**Product**
A surface-mount pick and place machine. It takes chips from tape and sets them on bare circuit boards in a running line.

**Who needs it**
Contract electronics makers with long runs of small chips, who are short of both speed and reel places.

**Targets**
- 50,000 chips an hour, within ±0.06 mm.
- Parts from 0.6 × 0.3 mm to 20 × 20 mm, up to 30 g.
- At least 190 reels of 8 mm tape loaded at once (IEC 60286-3, 178 mm reels).
- One person exchanges a prepared set of reels without tools, on a floor uneven by up to 4 mm.
- Empty tape is collected inside the machine.

**Boards**
- 50 × 50 to 510 × 460 mm, 0.3 to 4 mm thick.
- They travel 900 mm above the floor, between neighbours otherwise to IPC-SMEMA-9851.
- While they travel, only the outer 5 mm of two edges may carry them. Parts hang up to 25 mm below.

**Site**
- Up to 2,600 mm along the line and 2,950 mm deep with reels loaded.
- Up to 4,000 kg, loaded.
- Three-phase 400 V, 2.5 kW mean. Air at 490 kPa.
- Hall up to 28 °C, with paper dust from the tape.

**Safety**
- Electrics to IEC 60204-1, reach distances to ISO 13857.
- An emergency stop on each long side.

**Business**
- 300 machines a year.
- A middle-priced machine in its class: cost matters, after speed and accuracy.
- The maker has a general machine, plate and sheet shop with welding, painting and assembly. Moulders, foundries, extruders, grinders, platers, and drive and electronics suppliers are within reach.

The designer's answer:

**1. What 50,000 chips an hour asks**

Four heads give 12,500 chips an hour each. With eight nozzles, a head has 2.30 s a cycle. If two heads share a board in turn, each has 1.15 s to place eight parts, or 144 ms a part.

**2. Two stages in line, two beams in each**

- One stage with two heads leaves 72 ms a part. Its two feeder bays also hold only 108 tapes.
- A turret with a sliding feeder bank needs 190 × 10.5 mm = 2.0 m of feeders and as much again to slide. That is 4 m against 2.6 m.
- Two stages, each with a front and a rear beam, give four bays of 27 double feeders: 216 tapes.

Bumpers on the two beams of a stage meet at 414 mm between faces. Each head with its camera reaches 179 mm out, so 56 mm remains, of which the bumpers can give 26 mm.

**3. Heads at the feeders' pitch**

The nozzles stand in two rows of four, 21 mm apart like the feeders, so a row can pick four parts at once. Eight in one file would cost 42 mm of common reach at each end.

- **Z:** each nozzle has a 25 W motor with a ball screw of 6 mm lead, giving 2π × 0.048 / 0.006 × 0.9 = 45 N. The return spring takes up to 13 N, and 0.1 kg at 50 m/s² takes 5 N. The spring raises the nozzle when power fails, so no brake is fitted.
- **Turning:** two 15 W motors each turn four nozzles by belt at 2:1, giving about 0.09 N m. Eight motors wouldn't fit the pitch as easily. The price is that four parts turn together, and each angle is set just before placing.
- **Touch:** the nozzle holder gives way 2.5 mm against a light spring, so placing force is about 2 to 2.7 N.

**4. Ball screws, one to a beam**

Linear motors would be quicker but dearer, and their magnets attract steel dust. Both axes use ball screws of 40 mm lead and servomotors with absolute encoders.

| Axis | Needed at 25 m/s² | Available |
|---|---|---|
| Y | about 51 kg with spinning parts: 1,275 N | 450 N rated, 1,350 N peak |
| X | about 11 kg: 275 N | 270 N rated, 800 N peak |

The masses are estimates. The Y screw is 25 mm across and 0.97 m between bearings. Taken as clamped at the motor end, its first whirl lies near 4,300 rpm, against 2,700 rpm at 1.8 m/s.

A screw at one end pushes about 0.5 m from the beam's centre of mass. At 1,350 N that is 675 N m. Two pairs of size 25 blocks, 170 mm apart, take about 2 kN a block. A second screw would remove this yaw, but adds four drives.

The beam is a 110 mm square 6061 extrusion with the X screw in an open channel. At 1,200 beams a year a die pays, and only the rail face needs heavy milling.

**5. A plate base with steel portals**

The base is welded from S235: a 25.4 mm top, and a bottom and walls of 19.05 mm. A solid mineral casting of the same outline would weigh 2.4 m² × 0.57 m × 2.4 t/m³ = 3.3 t, about twice the weldment, and leave no room for electrics.

Welding distorts the top, so 13 mm pads carry the portals and the conveyors' width rails. They are milled to one plane after stress relief.

Four S355 portals, 50 mm thick, carry the Y rails over the conveyor. The bridge is 74 mm deep over a 610 mm opening. With 400 N from two beams it sinks under 6 µm, taken as resting freely on its legs.

**6. Boards held by their edges**

Each stage has a fixed front rail and a rear rail moved by two self-locking screws. A 4 mm belt and a lip overlapping by 3 mm stay within the 5 mm edge.

A 32 mm air cylinder gives 804 mm² × 0.49 MPa = 390 N. Its plate raises support pins and, at the end, the belt strips, which clamp the board up against the lips. The top face is therefore the datum for any thickness. Between stages the end rollers are 24 mm apart, less than half a 50 mm board.

**7. Reels on carts, pick height from the base**

A cart's casters follow the floor, so its feeder table floats on shoulder screws. Rollers run up ramps on the base and lift the table clear. Two tapered pins then enter spring clamps. The cart may stand 5 mm high or low and 2.5 mm to a side.

Empty tape drops to an air-driven blade in the base, then through a duct into the cart's bin. The guard keeps the throat 15 mm wide for 134 mm above the cut; ISO 13857 asks 120 mm for such a slot.

**8. Lines, heat and stopping**

A ten-axis driver rides on each head. Only four lines then pass the X chain, instead of leads for ten motors. The chain bends at 50 mm, over six times its thickest hose.

Losses in the base are estimated at 1,125 W. Two filtered fans blow in about 400 m³/h, a mean rise of 1,125 / (0.327 × 400) = 8.6 K. Suction would draw paper dust through every gap.

Stop buttons, hood switches and cart switches drop two contactors and an air dump valve.

**9. Making**

- Base plates: cut, welded, stress-relieved, then milled on the pads and drilled.
- Portals: flame cut, ground and drilled.
- Head blocks, housings, shoes and feeder tables: milled 6061.
- Nozzles, holders and sleeves: turned 303 stainless.
- Large end covers: thermoformed ABS. 300 machines don't pay for injection tools of that size.
- Panels and ducts: laser cut and bent steel. Hoods: laser cut, rolled and welded. Cart frames: welded S235.
- Bought: rails, screws, motors, bearings, cameras, feeders, valves, electrics and casters.

**10. Assembly and service**

1. Level the base on six feet.
2. Fit conveyors and lifts.
3. Bolt on the portals, clock the rails parallel, then ream and dowel.
4. Fit electrics and fans through the wall openings; then cameras, nozzle changers and cutters.
5. Lower each bench-built beam onto its blocks; add its head.
6. Fit the cover frame, lay and connect the lines, then fit covers, hoods and carts.
7. Prove the stop circuit, then tune and calibrate.

Hoods open 55°. The fan filters pull off by hand from below.

**11. Check against the brief**

The model that follows doesn't have closed board openings, longer belts at the outer ends, wide-tape feeders, or the stronger buffers or independent speed limit that its beams need yet. They hold up its release.

- **50,000 chips an hour, ±0.06 mm:** to be tested. Yaw from the single Y screw is the main risk. The Y motors' heat is another: each 2.30 s cycle has three long moves, to the camera, to the board and back. At 25 m/s², their six ramps of 72 ms would average 1,275 × √(0.432 / 2.30) = 553 N against 450 N rated, before the short moves between parts. The controller must therefore hold these ramps to 15 m/s², four of 120 ms and two of 96 ms: 765 × √(0.672 / 2.30) = 414 N, for about 140 ms more a cycle. That leaves heat for (450² − 414²) × 2.30 / 1,275² = 0.044 s a cycle at 1,275 N, about one 12 mm step in Y, so the short moves between parts must be gentler too. Whether they then fit into the cycle is to be tested; if not, the Y motors must be larger. A head over its camera also shuts the other out of the far 95 to 117 mm of a 460 mm board.
- **Parts:** partly missed. The feeders take only 8 mm tape, so parts too wide for it can't be fed yet. Feeders for wider tape must be added, and room for their reels worked out; each slot they take costs two reel places, so 13 slots can go before fewer than 190 remain. The wide nozzle holds 19.6 mm² × 0.08 MPa = 1.6 N, so the controller holds 30 g parts to 5 m/s² on every axis: lifting them then takes 0.4 N, where the usual 50 m/s² would take 0.03 × (50 + 9.8) = 1.8 N. Large parts need every second nozzle.
- **190 reels:** met, 216. At each end of a bay, two of a head's eight nozzles can't reach the last tape.
- **Exchange and floor:** met by the 5 mm float; the push up the ramps is to be tested.
- **Empty tape:** collected in the carts' bins; the cutter's 390 N is to be tested on thick paper tape.
- **Board size:** partly missed. Two of a head's eight nozzles can't reach the last 22 mm at one end of a 510 mm board, or in the second stage at the front of any board; the program gives the parts there to the other six. At widths of about 200 to 247 mm, the rear rail passes 1.9 mm over the button heads on the raised support plate with a 1.6 mm board, and 0.6 mm over them with one of 0.3 mm, for which the plate rises 1.3 mm higher; cap heads would meet it by 0.8 mm and 2.1 mm. At the machine's outer ends the belt roller sits 33.5 mm inside the cover, so a 50 mm board, which tips once 25 mm of it is past the roller, drops its front edge before the neighbour's belt. Small end rollers like those between the stages must stand less than 25 mm from the neighbour's, centre to centre, if need be past the cover, through a larger board opening; the crossing is then to be tested. So is its clamping, as it stops 205 to 255 mm from the middle of the conveyor, beyond the last support pin and the strips' feet.
- **Thickness, pass line, edges, underside:** met: a 5 mm slot, 900 mm, and 30 mm free below. The support pins must be set clear of the parts for each board.
- **Neighbours to IPC-SMEMA-9851:** met. The rails have its lead-in and free edge, and a 14-pole socket in each end panel, wired to the controller, takes the signals of the machines before and after.
- **Size:** met, 2,350 × 2,648 mm.
- **Mass:** met by estimate, 3,000 + 4 × 118 = about 3,470 kg; to be weighed.
- **2.5 kW:** to be tested. Controls 432 W, 24 V loads 960 W, heads 922 W and pump 400 W would make 2.7 kW if all ran at once, before X and Y. The controller therefore switches belt and width motors off while their board is clamped. With both boards clamped that saves 13.6 A × 24 V = 326 W and leaves 2.4 kW. The mean has still to be worked out with X and Y; if it is above 2.5 kW, the loads must be cut further.
- **490 kPa air:** met for the lifts: 390 N against 16.2 kg × 9.8 = 159 N for the support plate, even if it were steel. The cutters wait for the tape test above, and the force that opens the dock clamps has still to be worked out.
- **28 °C hall:** to be tested.
- **Emergency stops:** met, one on each long side. **IEC 60204-1:** to be tested.
- **ISO 13857:** missed at the 480 × 100 mm board openings. Neighbours or tunnels must close them. A head comes within 251 mm of an opening, where 850 mm is asked, so a tunnel needs 0.6 m, and the site leaves 125 mm at each end. How to close them has to be worked out with the rest of the line.
- **Buffers:** a 40 kg beam at 1.8 m/s brings 65 J to two 42 J buffers. The spinning screw and motor, worth about 11 kg, bring 18 J more. If the motor still pushes, 1,350 N × 13 mm adds another 18 J: 101 J against 84 J. The buffers must take more, or the speed near the ends must be limited independently of the controller; then to be tested.
- **Cost:** not costed.

design.py (build123d, millimetres) builds the pieces and their assembly, and ends with product, the parts list, where each made piece names the folder of its shop programs. Part 1 of 6:

FILE: design.py
"""Two-stage, four-gantry SMT chip placer: four heads of eight nozzles, one board conveyor and four feeder carts."""

import functools
import math
from collections import defaultdict
from types import SimpleNamespace

from build123d import *


# Stock
SKIN, SHEET, PLATE, HEAVY, SLAB = 1.9, 3.04, 6.35, 19.05, 25.4
TUBE, TUBE_WALL, FLAT_T = 38.1, 3, 12.7  # square tube, and flat bar of the same width

# Outside
HALF_LENGTH, HALF_DEPTH, ROOF = 1100, 830, 1450
SKIRT, SEAM, SEAM_GAP = 80, 731, 7
ARCH_R, ARCH_FROM, ARCH_ANGLE, BROW_R = 1018, 290, 30, 20
STAGE, BAY = 550, 350  # middle of a stage, half width of a cart bay
COVER_WALL, DRAFT, COVER_R = 4, 1.2, 14
COVER_SEAM, COVER_GAP = -120, 0.5
PROUD = 0.15  # room under the fittings for the free side of a formed wall
SHOULDER = ((-810, 1075), (-945, 1054), (-945, 872), (-810, 750))
SHOULDER_STEP = 8
BULGE = ((-347, 742), (347, 742), (347, 972), (227, 1046), (-227, 1046), (-347, 972))
BULGE_OUT, BULGE_WALL = 75, 3.5
BOARD_DOOR = (480, 100, 910)  # width, height and middle of the board opening
BULGE_POSTS = [(y, z) for y in (-295, 295) for z in (770, 885)]
KNOB = (1020, 265)
HOOD_HALF, HOOD_BOTTOM, HOOD_BORDER, HINGE_Y, HINGE_X, HINGE_RISE = 346, 1083, 32, -241, 220, 4
STRUT_X, STRUT_FOOT, STRUT_TOP = HOOD_HALF - PLATE - 5, (-795, 1250), (-480, 1400)
ROOF_BAR_Y, HOOD_SWING, STRUT_STROKE = 217, 55, 180
HINGE_BAR_Y = 2 * HINGE_Y + ROOF_BAR_Y
PULL_LENGTH, PULL_Z, PULL_SCREWS = 525, 1094, (-190, 0, 190)
MONITOR, MONITOR_AT = (340, 80, 280), (20, -825, 1347)
KEYPAD_AT, TOWER_AT, MAIN_SWITCH_AT = (-68, 1192), (305, -150), (1062, 862)
GAUGE_AT, SWITCH_PLATE_T, END_RIBS, RIB_SCREW_Z = (-66, 560), 1.21, (-755, -400, 400, 755), 414
PANEL_SCREWS = [(y, z) for y in (-775, -255, 255, 775) for z in (140, 688)]
RIB_SCREWS = [(y, RIB_SCREW_Z) for y in END_RIBS[::3]]

# Base
BASE_BOTTOM, BASE_TOP, SPINE, ARM = 130, 700, 400, 815
PAD_T = 13  # welded pads under all guides, milled to one plane once the base is stress-relieved
BASE_UNDER, PAD_TOP = BASE_TOP - SLAB, BASE_TOP + PAD_T
BASE_HALF = HALF_LENGTH - SKIN
WALL_FOOT, WALL_HEIGHT = BASE_BOTTOM + HEAVY, BASE_UNDER - BASE_BOTTOM - HEAVY
FEET, FOOT_THREAD = [(x, y) for x in (-1010, 0, 1010) for y in (-720, 720)], (55, 178)
POST_SCREWS = (220, 420, 620)
BAY_COVER_SCREWS = [(x, z) for x in (-320, 320) for z in (190, 390, 590)]
GUIDE_Z, GUIDE_SCREWS, GUIDE_SHIM, GUIDE_ROLLER_Y = 140, (-730, -630), 3.42, -987
SILL_SCREWS = [(1070, y) for y in (-620, 0, 620)]
CABLE_WAY = ((-530, -462), (-498, -420))  # beside each Y frame

# Gantry
Y_FRAME_X, Y_FRAME_T, Y_FRAME_END, Y_SEAT = 425, 50, 815, 1000
Y_FRAME_BOLTS, Y_FRAME_EYE = (-715, -560, -340, 340, 560, 715), (450, 830)
Y_FRAME_DOWELS, DOWEL_D = (-640, 640), 8  # reamed through pad and frame together, once the two rails of a stage are clocked parallel
PORTAL, SCREW_GUARD_SCREWS = (305, 213), (-250, 0, 250)  # half width and height of the way for the conveyor
Y_SCREW_X, Y_SCREW_Z, Y_MOTOR_FACE = -492, 960, -760
Y_POSE, Y_TRAVEL = -580, (-585, 165)  # place of the beam's face
X_POSE, X_TRAVEL = 20, (-300, 300)
RAIL_PITCH = 60
RAIL_25 = SimpleNamespace(w=23, h=22, screw=6, length=25, sink=9, block=(48, 84, 40), skirt=5.5, pattern=35, thread=9)  # profile rail, size 25
RAIL_15 = SimpleNamespace(w=15, h=15, screw=4, length=20, sink=5.5, block=(34, 62, 28), skirt=4.3, pattern=26, thread=8)  # profile rail, size 15
Y_RAIL, X_RAIL, WIDTH_RAIL = (1580, 26), (780, 13), (510, 9)  # length, screws
BEAM, BEAM_ENDS, CHANNEL, BEAM_WALL = 110, (-520, 475), (60, 64), 12
SHOE_T, SHOE_INNER, Y_BLOCK_SPREAD = 18, 378, 85
SHOE_TOE, SHOE_NOTCH = Y_BLOCK_SPREAD + (RAIL_25.block[1] - BEAM) / 2, 396  # the notch lets the head run on into its buffer
BEAM_Z = Y_SEAT + RAIL_25.block[2] + SHOE_T
BEAM_SCREWS = [(x, y) for x in (388, 463) for y in (-20, -66)]
X_RAIL_Z, X_BLOCK_SPREAD, X_SCREW_Y, X_MOTOR_FACE = (11, 99), 32, -28, -385
BUFFER_D, BUFFER_H, STOP_T, X_STOP, Y_STOP = 28, 26, 25.4, 403, 796  # a buffer is met 3 past the travel, and gives 13; the stops' inner faces
X_STOP_H, Y_STOP_H, Y_STOP_SCREWS, BUMPER = 50.8, 63.5, [(x, -9) for x in (-15, 15)], 109
SENSOR_SCREWS, X_SENSOR_Z, Y_SENSOR_X, Y_SENSOR_Y, FLAG_REACH, FLAG_PAST = (-10, 10), BEAM_Z - 13.5, -386.5, -116, 50, 10  # a limit sensor passes a screw's head beyond each end of the travel
X_NUT_AT, Y_NUT_AT = 24, 12  # start of the nut holder, from the head's middle and from the beam's face
BEARING_PAIR, CAP_T, CAP_PATTERN, HOLDER, TAIL_BLOCK = 18, 6, 34, 40, 18
LEAD = 40
SLEEVE_SEAT, NIP = 17.985, 0.15  # N7 seat of the 6701 bearings; how far the thrust bearings stand proud under their cap
# Motor flanges of 60 and 80 mm servomotors: spigot 50 and 70, bolt circle 70 and 90, shaft 14 x 30 and 19 x 40
X_DRIVE = SimpleNamespace(frame=60, spigot=50, circle=70, bolt=5, shaft=14, reach=30, housing=80, body=135, coupling=32, clamp=3, seat=32, half=31, mount=24.5, screw=20, nut=39, flange=(46, 58), nut_holes=(12.5, 21), tail=782, grip=30)
Y_DRIVE = SimpleNamespace(frame=80, spigot=70, circle=90, bolt=6, shaft=19, reach=40, housing=90, body=150, coupling=40, clamp=4, seat=42, half=41, mount=30, screw=25, nut=47, flange=(54, 70), nut_holes=(15, 25.5), tail=1045, grip=38)
HOUSING_SCREWS, TAIL_MOUNT = (26, 58), 24.5
CHAIN_W, CHAIN_H, CHAIN_SCREWS = 48, 20, ((-12, -12), (-12, 12))
X_CHAIN = SimpleNamespace(y=-82, end=-20, bend=170, r=50)
Y_CHAIN = SimpleNamespace(x=-470, end=-290, bend=-185, r=100, rise=10)
BEAM_BOX, BEAM_BOX_SCREWS, X_MOTOR_LEADS = ((-512, -428), (-108, -34), 32), ((-505, -27), (-435, -27)), ((-450, -45), (-500, -45))

# Head: x from its middle, y from the beam's face, z from the floor
SLOT_PITCH, SLOTS = 21, 27
NOZZLES = [((k - 1.5) * SLOT_PITCH, y) for y in (86, 86 + SLOT_PITCH) for k in range(4)]
HEAD_MID = 86 + SLOT_PITCH / 2
Z_SCREWS = [(x, y + math.copysign(SLOT_PITCH, y - HEAD_MID)) for x, y in NOZZLES]
HEAD_HALF, HEAD_PLATE_T, HEAD_FRONT = 74, 12, 148
HEAD_BACK = RAIL_15.block[2] + HEAD_PLATE_T
TIP_Z, Z_STROKE, Z_LEAD, CUSHION = 935, 40, 6, 2.5  # the stroke ends 3.5 under the tape; the nozzle gives way by the cushion
BLOCK_Z, BLOCK_H, SPLINE_NUT_Z, LIFTER_Z, LIFTER_T, DECK_Z, DECK_T, POST_H = 974, 36, 996, 1078, 10, 1102, 8, 92
TOP_Z = DECK_Z + DECK_T + POST_H
HEAD_POSTS = [(x, y) for x in (-54, 54) for y in (52, 140)]
BLOCK_SCREWS = [(x, z) for x in (-62, 62) for z in (BLOCK_Z + 8, BLOCK_Z + 26)]
Z_MOTOR_SCREWS = ((7.5, 7.5), (-7.5, -7.5))
THETA_X, THETA_RISE, THETA_FEET, THETA_SCREWS = 57, 20, 24, ((0, 11.5), (0, -11.5))
NOZZLE_TEETH, MOTOR_TEETH, BELT_PITCH = 28, 14, 2
THETA_IDLERS, THETA_IDLER_D, THETA_BELT_Z, THETA_BELT_W, THETA_BELT_T = [(46, y) for y in (-8.5, 8.5)], 10, 4, 6, 0.65
BOARD_SIZE, BOARD_AT, BOARD_HOLES = (96, 56), (8, 12), [(x, y) for x in (-44, 44) for y in (-24, 24)]
MANIFOLD_Y, MANIFOLD_SCREWS = 134, (-45, 45)
HEAD_BOX, HEAD_BOX_SCREWS = ((-62, 62), (-20, 38), 22), ((-52, -8), (-52, 26))

# Conveyor
PASS_LINE, DATUM_Y, WIDTH_POSE, WIDTH_RANGE = 900, -230, 400, (50, 460)
SECTION, SECTION_AT, SIDE_T, SIDE_H, SIDE_TOP = 1165, 585.5, 12.7, 50.8, 905  # for boards from 0.3 to 4 thick
BELT_T, BELT_WHEEL, NOSE_WHEEL, WHEEL_X = 0.8, 40, 20, 556
WHEEL_Z = PASS_LINE - BELT_T - BELT_WHEEL / 2
DRIVE_AT, NOSE_AT = (550, 829), (573.5, PASS_LINE - BELT_T - NOSE_WHEEL / 2)  # the noses of the two stages stand 24 apart, so that a board of 50 crosses
SNUB_AT = (515, WHEEL_Z - (BELT_WHEEL + NOSE_WHEEL) / 2 - BELT_T)
LEAD_IN, FLARE, FLARE_ANGLE, FREE_BELOW = (6, 3), 20, 15, 30  # IPC-SMEMA-9851: 3 of lead-in at under 30 degrees, and all but 5 of the board's edge free
MOUNT_X, MOUNT_SCREWS, BOARD_SENSORS, BOARD_STOP, BOARD_HALF, STOPPER_STROKE = (498, 582), (505, 575), (-460, 460), 255, 165, 35
STAND_X, STAND_T, STAND_W, STAND_TOP, STAND_SCREWS, WIDTH_SCREW_Z = 320, 14, 44, 890, [(x, 872) for x in (-12, 12)], 775
WIDTH_RAIL_Y, WIDTH_LEAD = 75, 2
LIP_SCREWS, STRIP_SCREWS, LEG_X = range(-500, 501, 100), (-450, -150, 150, 450), (-100, 100)
BOARD_T, LIFT = 1.6, 33.5  # the lift stalls on the clamped board, short of its cylinder's end
CLAMP_RISE = round(SIDE_TOP - PASS_LINE - BOARD_T, 2)
NEMA_17 = [(x, y) for x in (-15.5, 15.5) for y in (-15.5, 15.5)]  # NEMA 17 flange
CYLINDER, CYLINDER_STROKE = (100, 48, 92), 35
CYLINDER_FEET, CYLINDER_SIDE, CYLINDER_TOP = [(x, 0) for x in (-60, 60)], [(x, z) for x in (-20, 20) for z in (25, 70)], [(x, y) for x in (-35, 35) for y in (-12, 12)]
SUPPORT_Z, SUPPORT_T, PIN_GRID = BASE_TOP + CYLINDER[2] + 14, 9.53, 40
SUPPORT_PINS = [(x, y) for x in (-40, 80, 200) for y in (-160, 120)]
STATION_Y, CHANGER_X, TRAY_X, STAND_POST = -345, 165, -165, 202
CUTTER_Y, BLADE_SCREWS, DOCK_X, CHUTE_Z, CHUTE_SCREWS = -240, (-200, -70, 70, 200), 315, 688, (-200, 200)

# Cart
CART_HALF, CART_TUBES, CART_TUBE_Z, CASTER_X, CASTER_TOP, CASTER_D, CASTER_TRAIL = 306, (-1250, -560), 170, 252, 95, 75, 22
TABLE_TOP, TABLE_T, TABLE_Y, TABLE_HALF, TABLE_BARS = 800, 31.75, (-990, -490), 300, (-780, -560)
TABLE_Z = TABLE_TOP - TABLE_T
TABLE_LIFT, TABLE_WIDE, FLOAT_HOLE = 5.5, 325, 21  # docked, the table hangs clear of its cart, which may stand 5 higher or lower and 2.5 to a side
BAR_TOP = TABLE_Z - TABLE_LIFT
REEL_D, REELS, ROD_D, ROD_ANGLE, RACK_HALF = 178, ((-1235, 300), (-1085, 460)), 19.05, 35, 290
RODS = [(y + s * (REEL_D + ROD_D) / 2 * math.sin(math.radians(ROD_ANGLE)), z - (REEL_D + ROD_D) / 2 * math.cos(math.radians(ROD_ANGLE))) for y, z in REELS for s in (-1, 1)]
RACK_STUBS, TIE_BAR_AT, TIE_BAR, TIE_BAR_SCREWS = ((-1080, 280), (-1038, 280)), (-990, 222), (63.5, SLAB), ((21, 2), (-21, 6), (-11, -6))
CART_PANEL, CART_PANEL_SCREWS, CART_PANEL_BAR_Z = ((-690, 618), (-808, 618), (-808, 400)), range(-210, 211, 84), 568
HANDLE_D, HANDLE_WALL, HANDLE_R, HANDLE = 22.225, 3, 60, ((-1262, 175), (-1262, 385), (-885, 610), (-885, 720))
SOCKET_D, SOCKET_Z, HANDLE_BOLTS = 28.575, (168, 255), (195, 225)
HANDLE_X = CART_HALF + PLATE + SOCKET_D / 2
SKID_Z, SKID_SCREWS, SKID_ENDS, SKID_TAPER = 147, (-1220, -920, -620), (-1305, -535), (50, 9)
BIN, BIN_FOOT, BIN_Y, BIN_Z = (410, 830, 130), 330, -1252, 32
PICK_Y, TAPE_Z, TAPE_TAIL = -475, 838, -1095

UP, DOWN, LEFT, RIGHT, FRONT, BACK = Vector(0, 0, 1), Vector(0, 0, -1), Vector(-1, 0, 0), Vector(1, 0, 0), Vector(0, -1, 0), Vector(0, 1, 0)
CUT, ON_BASE = Mode.SUBTRACT, (Align.CENTER, Align.CENTER, Align.MIN)
CLEAR = {2.5: 2.9, 3: 3.4, 4: 4.5, 5: 5.5, 6: 6.6, 8: 9, 10: 11, 12: 13.5}
SINK = {3: 6.5, 4: 8.2, 5: 9.5, 6: 11, 8: 14.5}
CAP_HEAD = {2.5: (4.5, 2), 3: (5.5, 2.5), 4: (7, 3), 5: (8.5, 4), 6: (10, 5), 8: (13, 6), 10: (16, 8), 12: (18, 10)}  # ISO 4762: across, key
BUTTON_HEAD = {4: (7.6, 2.2, 2.5), 5: (9.5, 2.75, 3), 6: (10.5, 3.3, 4)}  # ISO 7380: across, high, key
CLINCH_HOLE = 5.4  # for M4 self-clinching nuts
HALVES = (Pos(), Rot(0, 0, 180))
STATIONS = {"AF": Pos(-STAGE, 0), "AR": Pos(-STAGE, 0) * HALVES[1], "BF": Pos(STAGE, 0), "BR": Pos(STAGE, 0) * HALVES[1]}

# Electrics: each unit's size and place
CHASSIS_T = PLATE
FLOOR_UNITS = {"Transformer": ((300, 240, 260), (-640, -180)), "Controller": ((380, 300, 170), (-530, 200)), "Vacuum pump": ((340, 200, 220), (550, 220)), "Power chassis": ((460, 300, CHASSIS_T), (550, -190))}
WALL_UNITS, WALL_UNIT, WALL_UNIT_Z = (("Servo amplifier", 60, -230), ("Servo amplifier", 60, -310), ("Station terminal", 90, -458), ("Head supply", 180, -605)), (150, 160), 420
POWER_UNITS = {"Breaker": ((75, 90, 80), -180), "Contactor": ((55, 90, 95), -90, -25), "Safety relay": ((45, 100, 115), 45), "Power supply": ((110, 125, 125), 155)}
BASE_FANS, BASE_FAN, BASE_FAN_T, BASE_FAN_PATTERN = [(x, 200) for x in (-817, 817)], 140, 51, 124.5  # beside the controller and the pump; 140 mm fan flange
FAN_RIM, FILTER_T, FILTER_MAT_T, FILTER_WALL, FILTER_SLOT, FILTER_PITCH = 3, 4, 5, 2, 6, 7.5
BASE_FAN_BORE = BASE_FAN - 2 * FAN_RIM


# Features
def block(x, y, z, mode=Mode.ADD):
    """A box between two values on each axis."""
    with Locations((min(x), min(y), min(z))):
        Box(abs(x[1] - x[0]), abs(y[1] - y[0]), abs(z[1] - z[0]), align=Align.MIN, mode=mode)


def rods(points, way, d, length, mode=Mode.ADD):
    with Locations([Plane(origin=p, z_dir=way) for p in points]):
        Cylinder(d / 2, length, align=ON_BASE, mode=mode)


def holes(points, way, d, depth, sink=0.0, lead=0.0):
    """Holes from these points along way. A thread's size is a tapped hole; sink counterbores for a cap screw, lead chamfers the mouth."""
    points = list(points)
    rods(points, way, CLEAR[d] if sink else d, depth, CUT)
    if sink:
        rods(points, way, SINK[d], sink, CUT)
    if lead:
        with Locations([Plane(origin=p, z_dir=way) for p in points]):
            Cone(d / 2 + lead, d / 2, lead, align=ON_BASE, mode=CUT)


def shaft(*steps, mode=Mode.ADD):
    """Round steps along Z, each (diameter, from, to)."""
    for d, low, high in steps:
        rods([(0, 0, low)], UP, d, high - low, mode)


def polygon(points, r=0.0, plane=Plane.XY):
    with BuildSketch(plane) as sketch:
        corners = list(points)
        turning = sum(a[0] * b[1] - a[1] * b[0] for a, b in zip(corners, corners[1:] + corners[:1]))
        Polygon(*(corners if turning > 0 else corners[::-1]), align=None)
        if r:
            fillet(sketch.vertices(), r)
    return sketch.sketch


def rectangle(u, v, r=0.0, plane=Plane.XY):
    return polygon([(u[0], v[0]), (u[1], v[0]), (u[1], v[1]), (u[0], v[1])], r, plane)


def strip(points, t, r=None, plane=Plane.XY):
    """The section of a bent sheet: points run along one face, the metal lies to their left, and r is the inside radius."""
    points, r = [Vector(*p) for p in points], r or t
    ways = [(b - a).normalized() for a, b in zip(points, points[1:])]
    lefts = [UP.cross(w) for w in [ways[0], *ways, ways[-1]]]
    other = [p + (a + b) * (t / (1 + a.dot(b))) for p, a, b in zip(points, lefts, lefts[1:])]
    with BuildSketch(plane) as sketch:
        Polygon(*[(p.X, p.Y) for p in points + other[::-1]], align=None)
        for k in range(1, len(points) - 1):
            inner, outer = (other[k], points[k]) if ways[k - 1].cross(ways[k]).Z > 0 else (points[k], other[k])
            for corner, radius in ((inner, r), (outer, r + t)):
                fillet(sketch.vertices().sort_by_distance(corner)[0], radius)
    return sketch.sketch


def at_height(points, z):
    return [(x, y, z) for x, y in points]


def square(pitch):
    return [(x * pitch / 2, y * pitch / 2) for x in (-1, 1) for y in (-1, 1)]


def rail_holes(count):
    return [(k - (count - 1) / 2) * RAIL_PITCH for k in range(count)]


def moved(places, points):
    """Plan points as they lie in each of these places."""
    return [(round(p.X, 3), round(p.Y, 3)) for place in places for p in ((place * Pos(x, y)).position for x, y in points)]


def flange_holes(size):
    """The screws of a unit that stands on a flange, 12 outside its body."""
    return [(x * (size[0] / 2 + 12), y * (size[1] / 2 - 20)) for x in (-1, 1) for y in (-1, 1)]


def threads(points, way, d, depth, male=False, pitch=None):
    pitch = pitch or {2.5: 0.45, 3: 0.5, 4: 0.7, 5: 0.8, 6: 1, 8: 1.25, 10: 1.5, 12: 1.75}[d]
    return [{"male": male, "d": d, "pitch": pitch, "from": tuple(p), "to": tuple(Vector(*p) + way * depth)} for p in points]


# Standard parts
def make_cap_screw(d, length):
    with BuildPart() as screw:
        shaft((CAP_HEAD[d][0], 0, d), (d, -length, 0))
        with BuildSketch(Plane.XY.offset(d)):
            RegularPolygon(CAP_HEAD[d][1] / 2, 6, major_radius=False)
        extrude(amount=-0.55 * d, mode=CUT)
    return screw.part


def make_button_screw(d, length):
    across, high, key = BUTTON_HEAD[d]
    with BuildPart() as screw:
        revolve(polygon([(0, -length), (d / 2, -length), (d / 2, 0), (across / 2, 0), (across / 2, 0.2 * high), (0.42 * across, 0.65 * high), (0.28 * across, high), (0, high)], plane=Plane.XZ), Axis.Z)
        with BuildSketch(Plane.XY.offset(high)):
            RegularPolygon(key / 2, 6, major_radius=False)
        extrude(amount=-0.6 * high, mode=CUT)
    return screw.part


def make_ring(bore, outside, high):
    with BuildPart() as ring:
        shaft((outside, 0, high))
        holes([(0, 0, 0)], UP, bore, high)
    return ring.part


def make_nut(d, flats, high):
    with BuildPart() as nut:
        with BuildSketch():
            RegularPolygon(flats / 2, 6, major_radius=False)
            Circle(d / 2, mode=CUT)
        extrude(amount=high)
    return nut.part


def make_lock_nut(d, flats, body, high):
    with BuildPart() as nut:
        add(make_nut(d, flats, body))
        shaft((flats - 0.5, body, high))
        holes([(0, 0, 0)], UP, d, high)
    return nut.part


def make_clinch_nut():
    with BuildPart() as nut:
        shaft((CLINCH_HOLE, -0.9, 0), (7.9, 0, 2))
        holes([(0, 0, 2)], DOWN, 4, 3)
    return nut.part


def make_rod(d, length):
    with BuildPart() as rod:
        shaft((d, -length, 0))
    return rod.part


def make_dowel(d, length):
    with BuildPart() as dowel:
        shaft((d, 0, length))
        chamfer(dowel.edges().filter_by(GeomType.CIRCLE), d / 10)
    return dowel.part


def make_flat_bar(length, t, tapped):
    """Along X, under z = 0, tapped or drilled through at (x, size)."""
    with BuildPart() as bar:
        block((-length / 2, length / 2), (-TUBE / 2, TUBE / 2), (-t, 0))
        for x, d in tapped:
            holes([(x, 0, 0)], DOWN, d, t)
    return bar.part


def make_tube(length):
    with BuildPart() as tube:
        with BuildSketch(Plane.YZ):
            RectangleRounded(TUBE, TUBE, 1.5 * TUBE_WALL)
            RectangleRounded(TUBE - 2 * TUBE_WALL, TUBE - 2 * TUBE_WALL, 0.5 * TUBE_WALL, mode=CUT)
        extrude(amount=length / 2, both=True)
    return tube.part


# Covers. Their section is the arch: an upright face, the brow, a short slope, the large radius and the flat roof.
def arch(inset, bottom, back, x=0.0):
    """The front half of the machine's section, inset from the outside."""
    a, r, y = math.radians(ARCH_ANGLE), ARCH_R - inset, inset - HALF_DEPTH
    foot = (-ARCH_FROM - r * math.sin(a), ROOF - ARCH_R + r * math.cos(a))
    brow = (y, foot[1] - (foot[0] - y) * math.tan(a))
    with BuildSketch(Plane.YZ.offset(x)) as section:
        with BuildLine():
            Polyline(foot, brow, (y, bottom), (back, bottom), (back, ROOF - inset), (-ARCH_FROM, ROOF - inset))
            RadiusArc((-ARCH_FROM, ROOF - inset), foot, -r)
        make_face()
        if inset < BROW_R - 5:
            fillet(section.vertices().sort_by_distance((*brow, 0))[0], BROW_R - inset)
    return section.sketch


def shoulder(inset, x=0.0):
    with BuildSketch(Plane.YZ.offset(x)) as section:
        add(polygon([*SHOULDER, (-700, SHOULDER[3][1]), (-700, SHOULDER[0][1])]))
        if inset:
            offset(amount=-inset, kind=Kind.INTERSECTION)
        fillet(section.vertices().group_by(Axis.X)[0], BROW_R - inset)
    return section.sketch


def drafted(section, depth, r):
    """A formed shape: drawn from its section toward -X with draft, and rounded at the closed end."""
    with BuildPart() as shape:
        extrude(section, depth, dir=LEFT, taper=DRAFT)
        fillet(shape.faces().sort_by(Axis.X)[0].edges(), r)
    return shape.part


def on_draft(x, y, z, outward):
    """A place on a drafted face, x from the open side, for a point (y, z) of its section. Z points out of the cover, X along the machine."""
    out = Vector(0, *outward).normalized()
    z_dir = out * math.cos(math.radians(DRAFT)) + LEFT * math.sin(math.radians(DRAFT))
    return Location(Plane(origin=Vector(x, y, z) + out * (x * math.tan(math.radians(DRAFT))), x_dir=RIGHT - z_dir * z_dir.X, z_dir=z_dir))


def on_slope(x):
    """On the shoulder's sloping underside."""
    (y0, z0), (y1, z1) = SHOULDER[2:]
    return on_draft(x, y0 + 0.43 * (y1 - y0), z0 + 0.43 * (z1 - z0), (z1 - z0, y0 - y1))


COVER_DEPTH = HALF_LENGTH - STAGE - BAY
SOCKET_AT, BUTTON_AT, SOCKET_SCREWS = on_slope(-58) * Pos(0, 0, PROUD), on_slope(-150) * Pos(0, 0, PROUD), [(x, y) for x in (-16, 16) for y in (-41.5, 41.5)]  # size 10B bulkhead housing
STOP_AT = on_draft(-140, -890, SHOULDER[1][1] + 55 * (SHOULDER[0][1] - SHOULDER[1][1]) / (SHOULDER[0][0] - SHOULDER[1][0]), (SHOULDER[1][1] - SHOULDER[0][1], SHOULDER[0][0] - SHOULDER[1][0])) * Pos(0, 0, PROUD)
KNOB_AT = on_draft(STAGE + BAY - KNOB[0], -KNOB[1], ROOF, (0, 1))
MIRRORED_KNOB_AT = on_draft(STAGE + BAY - KNOB[0], KNOB[1], ROOF, (0, 1))
SWITCH_AT = on_draft(STAGE + BAY - MAIN_SWITCH_AT[0], HALF_DEPTH, MAIN_SWITCH_AT[1], (1, 0)) * Pos(0, 0, PROUD)


@functools.cache
def shoulder_body(wall=0.0, past=0.0):
    spread = past * math.tan(math.radians(DRAFT))
    return drafted(shoulder(wall - spread, past), COVER_DEPTH - SHOULDER_STEP - wall + past, COVER_R - wall)


@functools.cache
def cover_body(wall=0.0, past=0.0, rear=False):
    """The outside of an end cover, or with wall the room in it, which runs past its open sides."""
    spread = past * math.tan(math.radians(DRAFT))
    body = drafted(arch(wall - spread, SEAM - 30, 40 + (-COVER_SEAM if rear else COVER_SEAM), past), COVER_DEPTH - wall + past, COVER_R - wall)
    return mirror(body, Plane.XZ) if rear else body + shoulder_body(wall, past)


def conveyor_notch():
    return rectangle((-255, 255), (845, 975), 12, Plane.YZ.offset(-COVER_DEPTH - 1))


def through_wall(place, d, points=((0, 0),)):
    with Locations(place):
        with Locations(list(points)):
            Cylinder(d / 2, 3 * COVER_WALL, mode=CUT)


def shoulder_holes():
    through_wall(SOCKET_AT, 24.5)  # round, for the wires of the crimp contacts
    through_wall(SOCKET_AT, CLEAR[4], SOCKET_SCREWS)
    through_wall(BUTTON_AT, 22.5)  # 22 mm panel hole


def make_end_cover(rear=False, switch=False):
    with BuildPart() as cover:
        add(cover_body(rear=rear))
        add(cover_body(COVER_WALL, 2, rear), mode=CUT)
        block((-COVER_DEPTH - 1, -COVER_GAP), (COVER_SEAM + 1, 1000) if rear else (-1000, COVER_SEAM - 1), (SEAM + SEAM_GAP, ROOF + 1), Mode.INTERSECT)
        extrude(conveyor_notch(), 2 * COVER_WALL, mode=CUT)
        holes([(-COVER_DEPTH, y, z) for y, z in BULGE_POSTS if (y > 0) == rear], RIGHT, CLEAR[6], COVER_WALL)
        through_wall(MIRRORED_KNOB_AT if rear else KNOB_AT, CLEAR[8])
        if not rear:
            shoulder_holes()
        if switch:
            through_wall(SWITCH_AT, 22.5)  # 22 mm panel hole
    return cover.part


def make_column_shoulder():
    with BuildPart() as cover:
        add(shoulder_body())
        add(shoulder_body(COVER_WALL, 2), mode=CUT)
        block((-COVER_DEPTH, -COVER_GAP), (-1000, -HALF_DEPTH - COVER_GAP), (SEAM, ROOF), Mode.INTERSECT)
        shoulder_holes()
        through_wall(STOP_AT, 22.5)  # 22 mm panel hole
    return cover.part


def make_shoulder_plate(upper):
    # Welded to the column cover. The stop button, or the socket and the key switch, clamp the shoulder to it
    place, back = STOP_AT if upper else SOCKET_AT, -PROUD - COVER_WALL
    inward = (place * Pos(0, 1)).position.Y - place.position.Y
    root = lambda u: min(((-HALF_DEPTH - (place * Pos(u, 0, w)).position.Y) / inward for w in (back, back - SHEET)), key=abs)
    sides, tip = ((-30, 110), 30) if upper else ((-114, 32), 52)
    with BuildPart() as plate:
        extrude(polygon([(u, root(u)) for u in sides] + [(u, -math.copysign(tip, inward)) for u in sides[::-1]], 1, Plane.XY.offset(back - SHEET)), SHEET)
        holes([(0, 0, 0)], DOWN, 22.5 if upper else 24.5, 10)
        if not upper:
            holes(at_height(SOCKET_SCREWS, 0), DOWN, CLEAR[4], 10)
            holes([(place.inverse() * BUTTON_AT).position], DOWN, 22.5, 10)
    return plate.part


@functools.cache
def bulge_body(wall=0.0, past=0.0):
    with BuildSketch(Plane.YZ.offset(past)) as section:
        add(polygon(BULGE, 20))
        if wall:
            offset(amount=past * math.tan(math.radians(DRAFT)) - wall)
    return drafted(section.sketch, BULGE_OUT - wall + past, 12 - wall)


def board_door():
    w, h, z = BOARD_DOOR
    return rectangle((-w / 2, w / 2), (z - h / 2, z + h / 2), 8, Plane.YZ.offset(-BULGE_OUT - 1))


def make_bulge():
    with BuildPart() as bulge:
        add(bulge_body())
        add(bulge_body(BULGE_WALL, 2), mode=CUT)
        extrude(board_door(), 2 * BULGE_WALL, mode=CUT)
    return bulge.part


def make_bulge_post():
    # Bonded into the bulge
    with BuildPart() as post:
        shaft((22, 0, BULGE_OUT - BULGE_WALL))
        chamfer(post.edges().filter_by(GeomType.CIRCLE), 0.5)
        holes([(0, 0, BULGE_OUT - BULGE_WALL)], DOWN, 6, 21)
    return post.part


RIB_INSET, RIB_BAND, RIB_FOOT = COVER_WALL + 0.4, 58, (378, 788)
GUARD_SCREWS = ((-795, 960), (-795, 1020))


def make_arch_rib():
    """Carries the covers at the side of a bay, and closes the shoulder."""
    with BuildPart() as rib:
        extrude(arch(RIB_INSET, BASE_TOP, 0), PLATE, dir=RIGHT)
        extrude(arch(RIB_BAND, BASE_TOP - 1, 1), PLATE, dir=RIGHT, mode=CUT)
        holes([(0, y, z) for y, z in GUARD_SCREWS], RIGHT, 5, PLATE)
        mirror(about=Plane.XZ)
        with BuildPart():
            extrude(shoulder(RIB_INSET), PLATE, dir=RIGHT)
            block((0, PLATE), (10 - HALF_DEPTH, 0), (0, ROOF), CUT)
        holes([(0, -STRUT_FOOT[0], STRUT_FOOT[1])], RIGHT, 6, PLATE)
    return rib.part


def make_rib_foot():
    with BuildPart() as foot:
        extrude(rectangle((-RIB_FOOT[0] + BAY + PLATE, 18), (-20, 20), 1), PLATE)
        holes([(0, 0, 0)], UP, CLEAR[8], PLATE)
    return foot.part


DECK_SCREWS, COLUMN_SCREWS, HINGE_SCREWS = (-320, 0, 320), (-150, 150), (-18, 18)
VESA, VESA_T, VESA_Z = 100, 9.53, 160  # VESA 100 mount, and its height on the post
MONITOR_POST = (MONITOR_AT[0], MONITOR_AT[1] + MONITOR[1] + VESA_T + TUBE / 2, 1320)
POST_BOLTS = (VESA_Z - 35, VESA_Z + 35)


def make_monitor_bar():
    with BuildPart() as bar:
        block((BAY + PLATE - STAGE, STAGE - BAY - PLATE), (-TUBE / 2, TUBE / 2), (-12.7, 0))
        holes([(MONITOR_POST[0] + x, 0, 0) for x in (-10, 10)], DOWN, CLEAR[6], 12.7)
    return bar.part


def make_monitor_post():
    with BuildPart() as post:
        block((-TUBE / 2, TUBE / 2), (-TUBE / 2, TUBE / 2), (0, 230))
        holes([(x, 0, 0) for x in (-10, 10)], UP, 6, 20)
        holes([(0, -TUBE / 2, z) for z in POST_BOLTS], BACK, CLEAR[6], TUBE)
    return post.part


def make_monitor_plate():
    with BuildPart() as plate:
        extrude(rectangle((-58, 58), (-58, 58), 6), VESA_T)
        holes(at_height(square(VESA), 0), UP, CLEAR[4], VESA_T)
        holes([(0, z - VESA_Z, 0) for z in POST_BOLTS], UP, 6, VESA_T)
    return plate.part


def make_knob_arm():
    with BuildPart() as arm:
        block((-20, KNOB[0] - STAGE - BAY - PLATE - 0.05), (-TUBE / 2, TUBE / 2), (-12.7, 0))
        holes([(0, 0, 0)], DOWN, 8, 12.7)
    return arm.part


def make_chain_arm():
    # Holds the fixed end of a Y chain
    with BuildPart() as arm:
        extrude(rectangle((-CHAIN_W / 2, -BAY - PLATE - Y_CHAIN.x), (-28, 12), 1), PLATE)
        holes([(y, x, 0) for x, y in CHAIN_SCREWS], UP, CLEAR[4], PLATE)
    return arm.part


def make_cover_knob():
    with BuildPart() as knob:
        shaft((36, 0, 5), (24, 5, 22))
        fillet(knob.edges().sort_by(Axis.Z)[-1], 11)
        shaft((8, -18, 0))
    return knob.part


SILL, SILL_WALL = 88, PLATE


def make_sill():
    """Carries the end covers, and shows black in the seam under them."""
    with BuildPart() as sill:
        extrude(strip([(0, SILL), (0, 0), (SILL, 0)], SILL_WALL, plane=Plane.XZ), 760, both=True)
        for side in (-1, 1):
            block((24, SILL), [side * y for y in CABLE_WAY[1]], (0, SILL_WALL), CUT)
        holes([(HALF_LENGTH - COVER_WALL - x, y, 0) for x, y in SILL_SCREWS], UP, 6, SILL_WALL)
        holes([(0, y, z - BASE_TOP) for y, z in BULGE_POSTS if z < BASE_TOP + SILL], RIGHT, CLEAR[6], SILL_WALL)
    return sill.part


def on_arch(x, y):
    """A place on the roof's large radius; Z points out."""
    slope = math.asin((-ARCH_FROM - y) / ARCH_R)
    return Plane(origin=(x, y, ROOF - ARCH_R * (1 - math.cos(slope))), x_dir=RIGHT, z_dir=(0, -math.sin(slope), math.cos(slope)))


COLUMN_FEET, MONITOR_WAY = [(x, -790) for x in (-50, 50)], on_arch(52, -670)
TIE_MOUNT_AT = on_arch(20, -792)


def make_column_cover():
    half, bottom = STAGE - BAY, SEAM + SEAM_GAP
    with BuildPart() as cover:
        extrude(arch(0, bottom + 20, -1), half, both=True)
        extrude(arch(SKIN, bottom, 0), half, both=True, mode=CUT)
        extrude(strip([(-HALF_DEPTH, bottom + 20), (-HALF_DEPTH, bottom), (-772, bottom)], SKIN, plane=Plane.YZ), half, both=True)
        for side in (-1, 1):
            block((side * 90, side * half), (-Y_FRAME_END - 4, -770), (bottom, bottom + SKIN), CUT)
            block((side * (half - PLATE - 2), side * half), (-HALF_DEPTH, -770), (bottom, bottom + 8), CUT)
        block((half - PLATE - 2, half), (-HALF_DEPTH, -770), (bottom, 1069), CUT)  # for the rib
        extrude(rectangle((12, half + 1), (800, 1040), 6, Plane.XZ.offset(HALF_DEPTH + 1)), -4, mode=CUT)  # room for the Y motor
        holes([(KEYPAD_AT[0], -HALF_DEPTH, KEYPAD_AT[1] + z) for z in (-40, 25)], BACK, 22.5, SKIN)
        holes([(x, -ROOF_BAR_Y, ROOF) for x in COLUMN_SCREWS], DOWN, CLEAR[5], SKIN)
        holes(at_height(COLUMN_FEET, bottom), UP, CLEAR[6], SKIN)
        extrude(rectangle((-22, 22), (-25, 25), 3, on_arch(*MONITOR_POST[:2])), 6, both=True, mode=CUT)
        holes([MONITOR_WAY.offset(2).origin], -MONITOR_WAY.z_dir, 12, 6)
        holes([TIE_MOUNT_AT.offset(2).origin], -TIE_MOUNT_AT.z_dir, CLEAR[4], 6)
    return cover.part


RETURN_Y, POST_SCREW_Y = -765, -790


def make_corner_post(hand):
    with BuildPart() as post:
        extrude(strip([(-COVER_DEPTH, -812), (-COVER_DEPTH, -HALF_DEPTH), (SKIN, -HALF_DEPTH), (SKIN, RETURN_Y)], SKIN, plane=Plane.XY.offset(SKIRT)), SEAM - SKIRT, dir=UP)
        holes([(0, POST_SCREW_Y, z) for z in POST_SCREWS], RIGHT, CLEAR[5], SKIN)
        if hand < 0:
            mirror(about=Plane.YZ, mode=Mode.REPLACE)
    return post.part


def make_column_panel():
    half = STAGE - BAY + SKIN
    with BuildPart() as panel:
        extrude(strip([(-half, RETURN_Y), (-half, -HALF_DEPTH), (half, -HALF_DEPTH), (half, RETURN_Y)], SKIN, plane=Plane.XY.offset(SKIRT)), SEAM - SKIRT, dir=UP)
        holes([(-half, POST_SCREW_Y, z) for z in POST_SCREWS], RIGHT, CLEAR[5], 2 * half)
        holes([(GAUGE_AT[0], -HALF_DEPTH, GAUGE_AT[1])], BACK, 22.5, SKIN)  # 22 mm panel hole
    return panel.part


REGULATOR_AT, REGULATOR_OUT, AIR_WAY, MAINS_WAY = (-1065, 690), 58, (510, 190), (-42, 174)
SIGNAL_WAY, SIGNAL_PATTERN = (20, 350), 23  # socket for a neighbour's signals, and the pitch of its screws


def make_side_panel():
    with BuildPart() as panel:
        extrude(strip([(0, 722), (0, 122), (20, 122)], SKIN, plane=Plane.XZ), 806, both=True)
        holes([(0, y, z) for y, z in PANEL_SCREWS + RIB_SCREWS], RIGHT, CLEAR[6], SKIN)  # wide for M5, to take up the base's scatter
        holes([(0, y, 636) for y in (-595, 595)], RIGHT, 70, SKIN)
        holes([(0, *MAINS_WAY)], RIGHT, 18, SKIN)
        holes([(0, *AIR_WAY)], RIGHT, 12, SKIN)
        holes([(0, *SIGNAL_WAY)], RIGHT, 25, SKIN)
        holes([(0, SIGNAL_WAY[0] + y, SIGNAL_WAY[1] + z) for y, z in square(SIGNAL_PATTERN)], RIGHT, CLEAR[3], SKIN)
    return panel.part


def make_signal_socket():
    with BuildPart() as socket:
        extrude(rectangle((-15, 15), (-15, 15), 3), 3)
        shaft((24, -22, 16))
        holes([(0, 0, 16)], DOWN, 20, 12)
        holes(at_height(square(SIGNAL_PATTERN), 0), UP, CLEAR[3], 3)
    return socket.part


def make_grommet(hole, bore):
    with BuildPart() as grommet:
        shaft((hole + 4, -2, 0), (hole, 0, SKIN), (hole + 0.8, SKIN, SKIN + 2))
        holes([(0, 0, -2)], UP, bore, SKIN + 4)
    return grommet.part


FAN_X, FAN, FAN_PATTERN, FAN_COVER, FAN_COVER_SCREWS = (-90, 90), 120, 105, (380, 260, 34), [(x, y) for x in (-150, 150) for y in (-143, 143)]
TOWER_SCREWS = ((0, -22), (0, 22))
DECK_NUTS = [(x + u, v) for x in FAN_X for u, v in square(FAN_PATTERN)] + FAN_COVER_SCREWS + [(TOWER_AT[0] + x, TOWER_AT[1] + y) for x, y in TOWER_SCREWS]


def make_roof_deck():
    with BuildPart() as deck:
        extrude(rectangle((2 - BAY, BAY - 2), (HINGE_Y + 3, -HINGE_Y - 3), 3), SKIN)
        for y in (-ROOF_BAR_Y, ROOF_BAR_Y):
            holes([(x, y, 0) for x in DECK_SCREWS], UP, CLEAR[5], SKIN)
            holes([(s * HINGE_X + x, y, 0) for s in (-1, 1) for x in HINGE_SCREWS], UP, CLEAR[4], SKIN)
        holes([(x, 0, 0) for x in FAN_X], UP, FAN - 2 * FAN_RIM, SKIN)
        holes(at_height(DECK_NUTS, 0), UP, CLINCH_HOLE, SKIN)
        holes([(*TOWER_AT, 0)], UP, 14, SKIN)
    return deck.part


def make_fan_cover():
    length, width, high = FAN_COVER
    with BuildPart() as cover:
        extrude(strip([(-width / 2 - 24, 0), (-width / 2, 0), (-width / 2 + 25, high - SKIN), (width / 2 - 25, high - SKIN), (width / 2, 0), (width / 2 + 24, 0)], SKIN, plane=Plane.YZ), length / 2, both=True)
        holes(at_height(FAN_COVER_SCREWS, 0), UP, CLEAR[4], SKIN)
    return cover.part


def make_fan(size=FAN, t=25, pattern=FAN_PATTERN):
    with BuildPart() as fan:
        extrude(rectangle((-size / 2, size / 2), (-size / 2, size / 2), 6), t)
        holes([(0, 0, 0)], UP, size - 2 * FAN_RIM, t)
        holes(at_height(square(pattern), 0), UP, CLEAR[4], t)
        shaft((44, 0, t - 2))
        with Locations((0, 0, 1)):
            with PolarLocations(0, 8):
                Box(size - 4, 3, 2)
    return fan.part


def make_hood_frame(apron=False):
    """The arch and the brow are rolled apart, and butt-welded on the slope between them."""
    a = math.radians(ARCH_ANGLE)
    seam = Plane(origin=(0, -ARCH_FROM, ROOF - ARCH_R), z_dir=(0, math.cos(a), math.sin(a))).offset(-12)
    with BuildPart() as frame:
        extrude(arch(0, HOOD_BOTTOM, HINGE_Y - 3), HOOD_HALF, both=True)
        extrude(arch(SKIN, HOOD_BOTTOM - 1, HINGE_Y), HOOD_HALF, both=True, mode=CUT)
        block((HOOD_BORDER - HOOD_HALF, HOOD_HALF - HOOD_BORDER), (-HALF_DEPTH - 1, 4 - ARCH_FROM), (HOOD_BOTTOM + HOOD_BORDER, ROOF + 1), CUT)
        holes([(s * HINGE_X + x, HINGE_BAR_Y, ROOF) for s in (-1, 1) for x in HINGE_SCREWS], DOWN, CLEAR[4], SKIN)
        holes([(x, -HALF_DEPTH, PULL_Z) for x in PULL_SCREWS], BACK, CLEAR[4], SKIN)
        split(bisect_by=seam, keep=Keep.BOTTOM if apron else Keep.TOP)
    return frame.part


PANE_T, PANE_LAP, TAPE_T, HOOD_RIB = 3, 11, 1.1, 20
HEEL, HOOD_STOP = (11, -58), (12.7, 12)  # where the heel bears, from the hinge pin; the stop's diameter and length


def make_hood_pane(tape=False):
    """Tinted antistatic polycarbonate, or the foam tape that holds it behind the frame and lets it grow."""
    bottom, half, (outside, inside) = HOOD_BOTTOM + HOOD_BORDER, HOOD_HALF - HOOD_BORDER, (0, TAPE_T) if tape else (TAPE_T, TAPE_T + PANE_T)
    with BuildPart() as pane:
        extrude(arch(SKIN + outside, bottom - PANE_LAP, 4 - ARCH_FROM + PANE_LAP), half + PANE_LAP, both=True)
        extrude(arch(SKIN + inside, HOOD_BOTTOM, HINGE_Y), HOOD_HALF, both=True, mode=CUT)
        if tape:
            block((-half, half), (-HALF_DEPTH, 4 - ARCH_FROM), (bottom, ROOF), CUT)
    return pane.part


def make_hood_rib(ear):
    """Stiffens a side of the hood. The gas spring pushes on the ear, and the heel meets a stop before that spring's stroke ends."""
    y, z = STRUT_TOP
    with BuildPart() as rib:
        extrude(arch(SKIN, HOOD_BOTTOM + HOOD_BORDER, HINGE_Y - 9), PLATE, dir=RIGHT)
        extrude(arch(SKIN + HOOD_RIB, HOOD_BOTTOM, HINGE_Y), PLATE, dir=RIGHT, mode=CUT)
        u, v = HEEL
        heel = [(-15, -12), (-9, -12), (-9, -22), (u + 12, -22), (u + 12, v - 8), (u, v - 8), (u, v + 12), (-15, v + 22)]
        extrude(polygon([(HINGE_Y + a, ROOF + HINGE_RISE + b) for a, b in heel], 1.5, Plane.YZ), PLATE, dir=RIGHT)
        if ear:
            extrude(polygon([(y - 16, z - 12), (y + 16, z - 12), (y + 30, z + 26), (y - 30, z + 15)], 6, Plane.YZ), PLATE, dir=RIGHT)
            holes([(0, y, z)], RIGHT, 6, PLATE)
    return rib.part


def make_hood_pull():
    with BuildPart() as pull:
        block((-PULL_LENGTH / 2, PULL_LENGTH / 2), (-HEAVY, 0), (-FLAT_T / 2, FLAT_T / 2))
        fillet(pull.edges().filter_by(Axis.X), 2)
        holes([(x, 0, 0) for x in PULL_SCREWS], FRONT, 4, 13)
    return pull.part


def make_hinge_bar():
    with BuildPart() as bar:
        block((PLATE - HOOD_HALF, HOOD_HALF - PLATE), (-HEAVY / 2, HEAVY / 2), (-PLATE, 0))
        holes([(s * HINGE_X + x, 0, 0) for s in (-1, 1) for x in HINGE_SCREWS], DOWN, 4, PLATE)
    return bar.part


def make_hinge(side):
    with BuildPart() as leaf:
        block((-30, 30), (side * 4.2, side * 33), (-HINGE_RISE, 2.5 - HINGE_RISE))
        for low, high in ((-30, -12.2), (12.2, 30)) if side > 0 else ((-12, 12),):
            rods([(low, 0, 0)], RIGHT, 7.8, high - low)
            block((low, high), (0, side * 5), (0.2 - HINGE_RISE, 2.5 - HINGE_RISE))
        rods([(-30, 0, 0)], RIGHT, 4 if side > 0 else 4.1, 60, Mode.ADD if side > 0 else CUT)
        holes([(x, side * (-ROOF_BAR_Y - HINGE_Y), -HINGE_RISE) for x in HINGE_SCREWS], UP, CLEAR[4], 3)
    return leaf.part


STRUT = math.dist(STRUT_FOOT, STRUT_TOP)


def make_gas_spring():
    with BuildPart() as spring:
        shaft((18, 14, 270), (8, 4, 14))
        rods([(BAY - STRUT_X - 0.2, 0, 0)], LEFT, 16, 19.6)
        holes([(BAY - STRUT_X, 0, 0)], LEFT, 8.1, 20)
        holes([(0, 0, 270)], DOWN, 8.1, 245)
        holes([(0, 0, 25)], UP, 15, 20 + STRUT_STROKE)
    return spring.part


def make_gas_spring_rod():
    with BuildPart() as rod:
        shaft((14.9, 35, 45), (8, 45, STRUT - 4))
        rods([(-4.8, 0, STRUT)], RIGHT, 16, 9.6)
        holes([(-5, 0, STRUT)], RIGHT, 8.1, 10)
    return rod.part


def make_shoulder_screw(length, d=8, thread=(6, 6), head=(13, 4)):
    with BuildPart() as screw:
        shaft((thread[0], -thread[1], 0), (d, 0, length), (head[0], length, length + head[1]))
        with BuildSketch(Plane.XY.offset(length + head[1])):
            RegularPolygon(d / 4, 6, major_radius=False)
        extrude(amount=-0.6 * head[1], mode=CUT)
    return screw.part


GUARD = ((-816, 1105), (-816, 1045), (-705, 1045), (-705, 932))
HOOD_BUFFER_Z, HOOD_SWITCH_X, SWITCH_SCREWS = 1093, -250, (-20, 20)


def make_feeder_guard():
    with BuildPart() as guard:
        extrude(strip(GUARD, SKIN, plane=Plane.YZ), BAY - SHEET, both=True)
        extrude(rectangle((-300, 300), (950, 1005), 4, Plane.XZ.offset(-GUARD[2][0])), -SKIN, mode=CUT)
        holes([(HOOD_SWITCH_X + x, GUARD[0][0], HOOD_BUFFER_Z) for x in SWITCH_SCREWS], BACK, CLINCH_HOLE, SKIN)
        holes([(HOOD_SWITCH_X, GUARD[0][0], HOOD_BUFFER_Z)], BACK, 9, SKIN)
    return guard.part


def make_guard_cheek():
    with BuildPart() as cheek:
        extrude(rectangle((GUARD[0][0] - 4, GUARD[2][0] + 8), (GUARD[3][1], 1053), 3, Plane.YZ), SHEET / 2, both=True)
        holes([(-SHEET / 2, y, z) for y, z in GUARD_SCREWS], RIGHT, CLEAR[5], SHEET)
    return cheek.part


def make_guard_pane(tape=False):
    with BuildPart() as pane:
        extrude(rectangle((-312, 312), (-39, 39), 4), TAPE_T if tape else PANE_T)
        if tape:
            block((-302, 302), (-29, 29), (0, TAPE_T), CUT)
    return pane.part


def make_hood_switch():
    with BuildPart() as switch:
        extrude(rectangle((-27, 27), (-9, 9), 2), 5)
        block((-13, 13), (-9, 9), (5, 10.5))
        holes([(x, 0, 0) for x in SWITCH_SCREWS], UP, CLEAR[4], 5)
    return switch.part

def monitor_holes():
    return [(x, MONITOR[1], MONITOR_POST[2] + VESA_Z - MONITOR_AT[2] + z) for x, z in square(VESA)]


def make_monitor():
    w, d, h = MONITOR
    with BuildPart() as monitor:
        block((-w / 2, w / 2), (0, d), (0, h))
        chamfer(monitor.edges().filter_by(Axis.Z).group_by(Axis.Y)[0], 22)
        fillet(monitor.edges(), 5)
        extrude(rectangle((-110, 110), (48, 248), 3, Plane.XZ), -7, mode=CUT)
        holes(monitor_holes(), FRONT, 4, 10)
        rods([(-w / 2 - 4, d / 2, z) for z in (140, 200)], RIGHT, 12, w + 8)  # the case's screws
        with Locations([(x, d, z) for x in (-110, 110) for z in range(170, 241, 14)]):
            Box(90, 4, 5, mode=CUT)  # vents
    return monitor.part


def make_screen():
    with BuildPart() as screen:
        extrude(rectangle((-109.5, 109.5), (48.5, 247.5), 3, Plane.XZ.offset(-7)), 2)
    return screen.part


def make_monitor_keys():
    with BuildPart() as keys:
        block((-104, 104), (4.5, 5), (-6, 6))
        with Locations([(26 * (k - 3.5), 4, 0) for k in range(8)]):
            Box(22, 2, 12)
    return keys.part


def make_keypad():
    with BuildPart() as pad:
        extrude(rectangle((-60, 60), (-63, 63), 4), 2)
        with BuildSketch(Plane.XY.offset(2)):
            with Locations([(x, y) for x in (-32, 0, 32) for y in (4, 38)]):
                RectangleRounded(24, 22, 3)
        extrude(amount=2)
        holes([(0, -40, 0)], UP, 22.5, 2)
    return pad.part


def make_panel_unit(d, high):
    with BuildPart() as unit:
        shaft((d, 0, 0.4 * high), (d - 7, 0.4 * high, high), (22, -14, 0), (18, -38, -14))
        fillet(unit.edges().sort_by(Axis.Z)[-1], 2)
    return unit.part


PANEL_THREAD = threads([(0, 0, 0)], DOWN, 22, 14, True, 1)


def make_stop_button():
    with BuildPart() as button:
        shaft((44, 0, 3), (38, 3, 24), (28, 24, 30), (44, 30, 50), (22, -14, 0), (18, -38, -14))
        fillet(button.edges().sort_by(Axis.Z)[-1], 8)
    return button.part


def make_main_switch():
    with BuildPart() as switch:
        extrude(rectangle((-22, 22), (-48, 48), 4), 8)
        shaft((36, 8, 18), (22, -14, 0), (20, -50, -14))
        extrude(rectangle((-26, 26), (-6, 6), 4, Plane.XY.offset(18)), 18)
    return switch.part


def make_switch_plate():
    with BuildPart() as plate:
        extrude(rectangle((-24, 25), (-54, 82), 2), SWITCH_PLATE_T)
        holes([(0, 0, 0)], UP, 22.5, SWITCH_PLATE_T)  # 22 mm panel hole
    return plate.part


def make_air_gauge():
    with BuildPart() as gauge:
        extrude(rectangle((-44, 44), (-93, 31), 3), 2)
        shaft((44, 2, 12), (22, -14, 0), (12, -30, -14))
        holes([(0, 0, 12)], DOWN, 38, 2)
    return gauge.part


TOWER_POLE, TOWER_BODY, LAMP = 320, 130, 36


def make_tower():
    with BuildPart() as tower:
        shaft((58, 0, 4), (26, 4, 18), (17, 18, TOWER_POLE), (38, TOWER_POLE, TOWER_POLE + TOWER_BODY))
        holes(at_height(TOWER_SCREWS, 0), UP, CLEAR[4], 4)
    return tower.part


def make_cart_socket():
    # Size 10B: flange 93 x 43, screws at 83 x 32
    with BuildPart() as socket:
        extrude(rectangle((-21.5, 21.5), (-46.5, 46.5), 4), 4)
        extrude(rectangle((-21.5, 21.5), (-36.5, 36.5), 5), 28)
        extrude(rectangle((-17.1, 17.1), (-29.1, 29.1), 3, Plane.XY.offset(14)), 14, mode=CUT)
        holes(at_height(SOCKET_SCREWS, 0), UP, CLEAR[4], 4)
        for side in (-1, 1):  # locking levers
            block((side * 21.5, side * 29), (-22, 22), (12, 26))
            block((side * 21.6, side * 23.1), (-8, 8), (26, 64))
            extrude(polygon([(side * 21.6, 58), (side * 20.9, 58), (side * 21.6, 64)], plane=Plane.XZ), 8, both=True)
    return socket.part


def make_cart_plug():
    with BuildPart() as plug:
        extrude(rectangle((-17, 17), (-29, 29), 3, Plane.XY.offset(14)), 14)
        extrude(rectangle((-21.5, 21.5), (-36.5, 36.5), 5, Plane.XY.offset(28)), 44)
        for side in (-1, 1):
            block((side * 20.5, side * 21.5), (-10, 10), (57.95, 66), CUT)
        with BuildSketch(Plane.XY.offset(72)):
            RectangleRounded(43, 73, 5)
        with BuildSketch(Plane.XY.offset(92)):
            RectangleRounded(40, 44, 5)
        loft()
        with BuildSketch(Plane.XY.offset(92)):
            RegularPolygon(19, 6)
        extrude(amount=22)
        shaft((27, 114, 122))
    return plug.part


# Base: a weldment of plate with four cart bays
def base_plan():
    half = [(BASE_HALF, -ARM), (STAGE + BAY, -ARM), (STAGE + BAY, -SPINE), (STAGE - BAY, -SPINE), (STAGE - BAY, -ARM)]
    front = half + [(-x, y) for x, y in half[::-1]]
    return polygon(front + [(-x, -y) for x, y in front])


def bay_sides(places, points):
    """For holes in both sides of each bay: world points, grouped by the way into the metal."""
    groups = defaultdict(list)
    for place in places:
        for side in (-1, 1):
            for y, z in points:
                p = (place * Pos(side * BAY, y, z)).position
                groups[round(math.copysign(1, p.X - place.position.X))].append(p)
    return groups.items()


SECTIONS = (Pos(-SECTION_AT, 0), Pos(SECTION_AT, 0))


def panel_holes(z, datum):
    for side in (-1, 1):
        holes([(side * BASE_HALF, y, z - datum) for y, height in PANEL_SCREWS if height == z], LEFT * side, 5, 16)


def make_base_bottom():
    with BuildPart() as plate:
        extrude(base_plan(), HEAVY)
        holes(at_height(FEET, 0), UP, 20, HEAVY)
        for size, (x, y) in FLOOR_UNITS.values():
            holes([(x + u, y + v, HEAVY) for u, v in flange_holes(size)], DOWN, 8, HEAVY)
        holes([(REGULATOR_AT[0], REGULATOR_AT[1] + y, 0) for y in (-20, 20)], UP, 6, HEAVY)
        holes([(x, y + v, HEAVY) for size, (x, y) in LUG_UNITS.values() for _, v in power_unit_holes(size)], DOWN, 4, 12)
        holes([(*EARTH_AT, HEAVY)], DOWN, 6, HEAVY)
        holes(at_height(BASE_FANS, 0), UP, BASE_FAN_BORE, HEAVY)  # cooling air comes in here
        holes([(x + u, y + v, HEAVY) for x, y in BASE_FANS for u, v in square(BASE_FAN_PATTERN)], DOWN, 4, HEAVY)
        panel_holes(PANEL_SCREWS[0][1], BASE_BOTTOM)
        for way, points in bay_sides(STATIONS.values(), [(y, GUIDE_Z - BASE_BOTTOM) for y in GUIDE_SCREWS]):
            holes(points, RIGHT * way, 8, 22)
    return plate.part


FRONT_STAND_SCREWS = [(x, DATUM_Y - SIDE_T - STAND_T - 24) for x in (-12, 12)]
CAMERA_SIZE = (110, 96, 185)
STAND_POSTS = [(x + u, STATION_Y) for x in (CHANGER_X, TRAY_X) for u in (-50, 50)]
DOCK_SCREWS = [(s * DOCK_X, y) for s in (-1, 1) for y in (-385, -362)]
CAMERA_WAY, CLAMP_WAY, COLUMN_WAY, BELT_WAYS, WIDTH_WAY, LIFT_WAY = (-110, -250), -328, (-20, -690), (-267, 30), (240, -281), (0, 70)
INLET, INLET_AT, EARTH_AT = (50, 70, 60), (1050, -MAINS_WAY[0]), (1000, 120)
LOAD_SUPPLY_AT, DUMP_VALVE, DUMP_VALVE_AT = (-330, -230), (60, 90, 150), (-1000, 200)
LUG_UNITS = {"Mains inlet": (INLET, INLET_AT), "Load supply": (POWER_UNITS["Power supply"][0], LOAD_SUPPLY_AT), "Dump valve": (DUMP_VALVE, DUMP_VALVE_AT)}
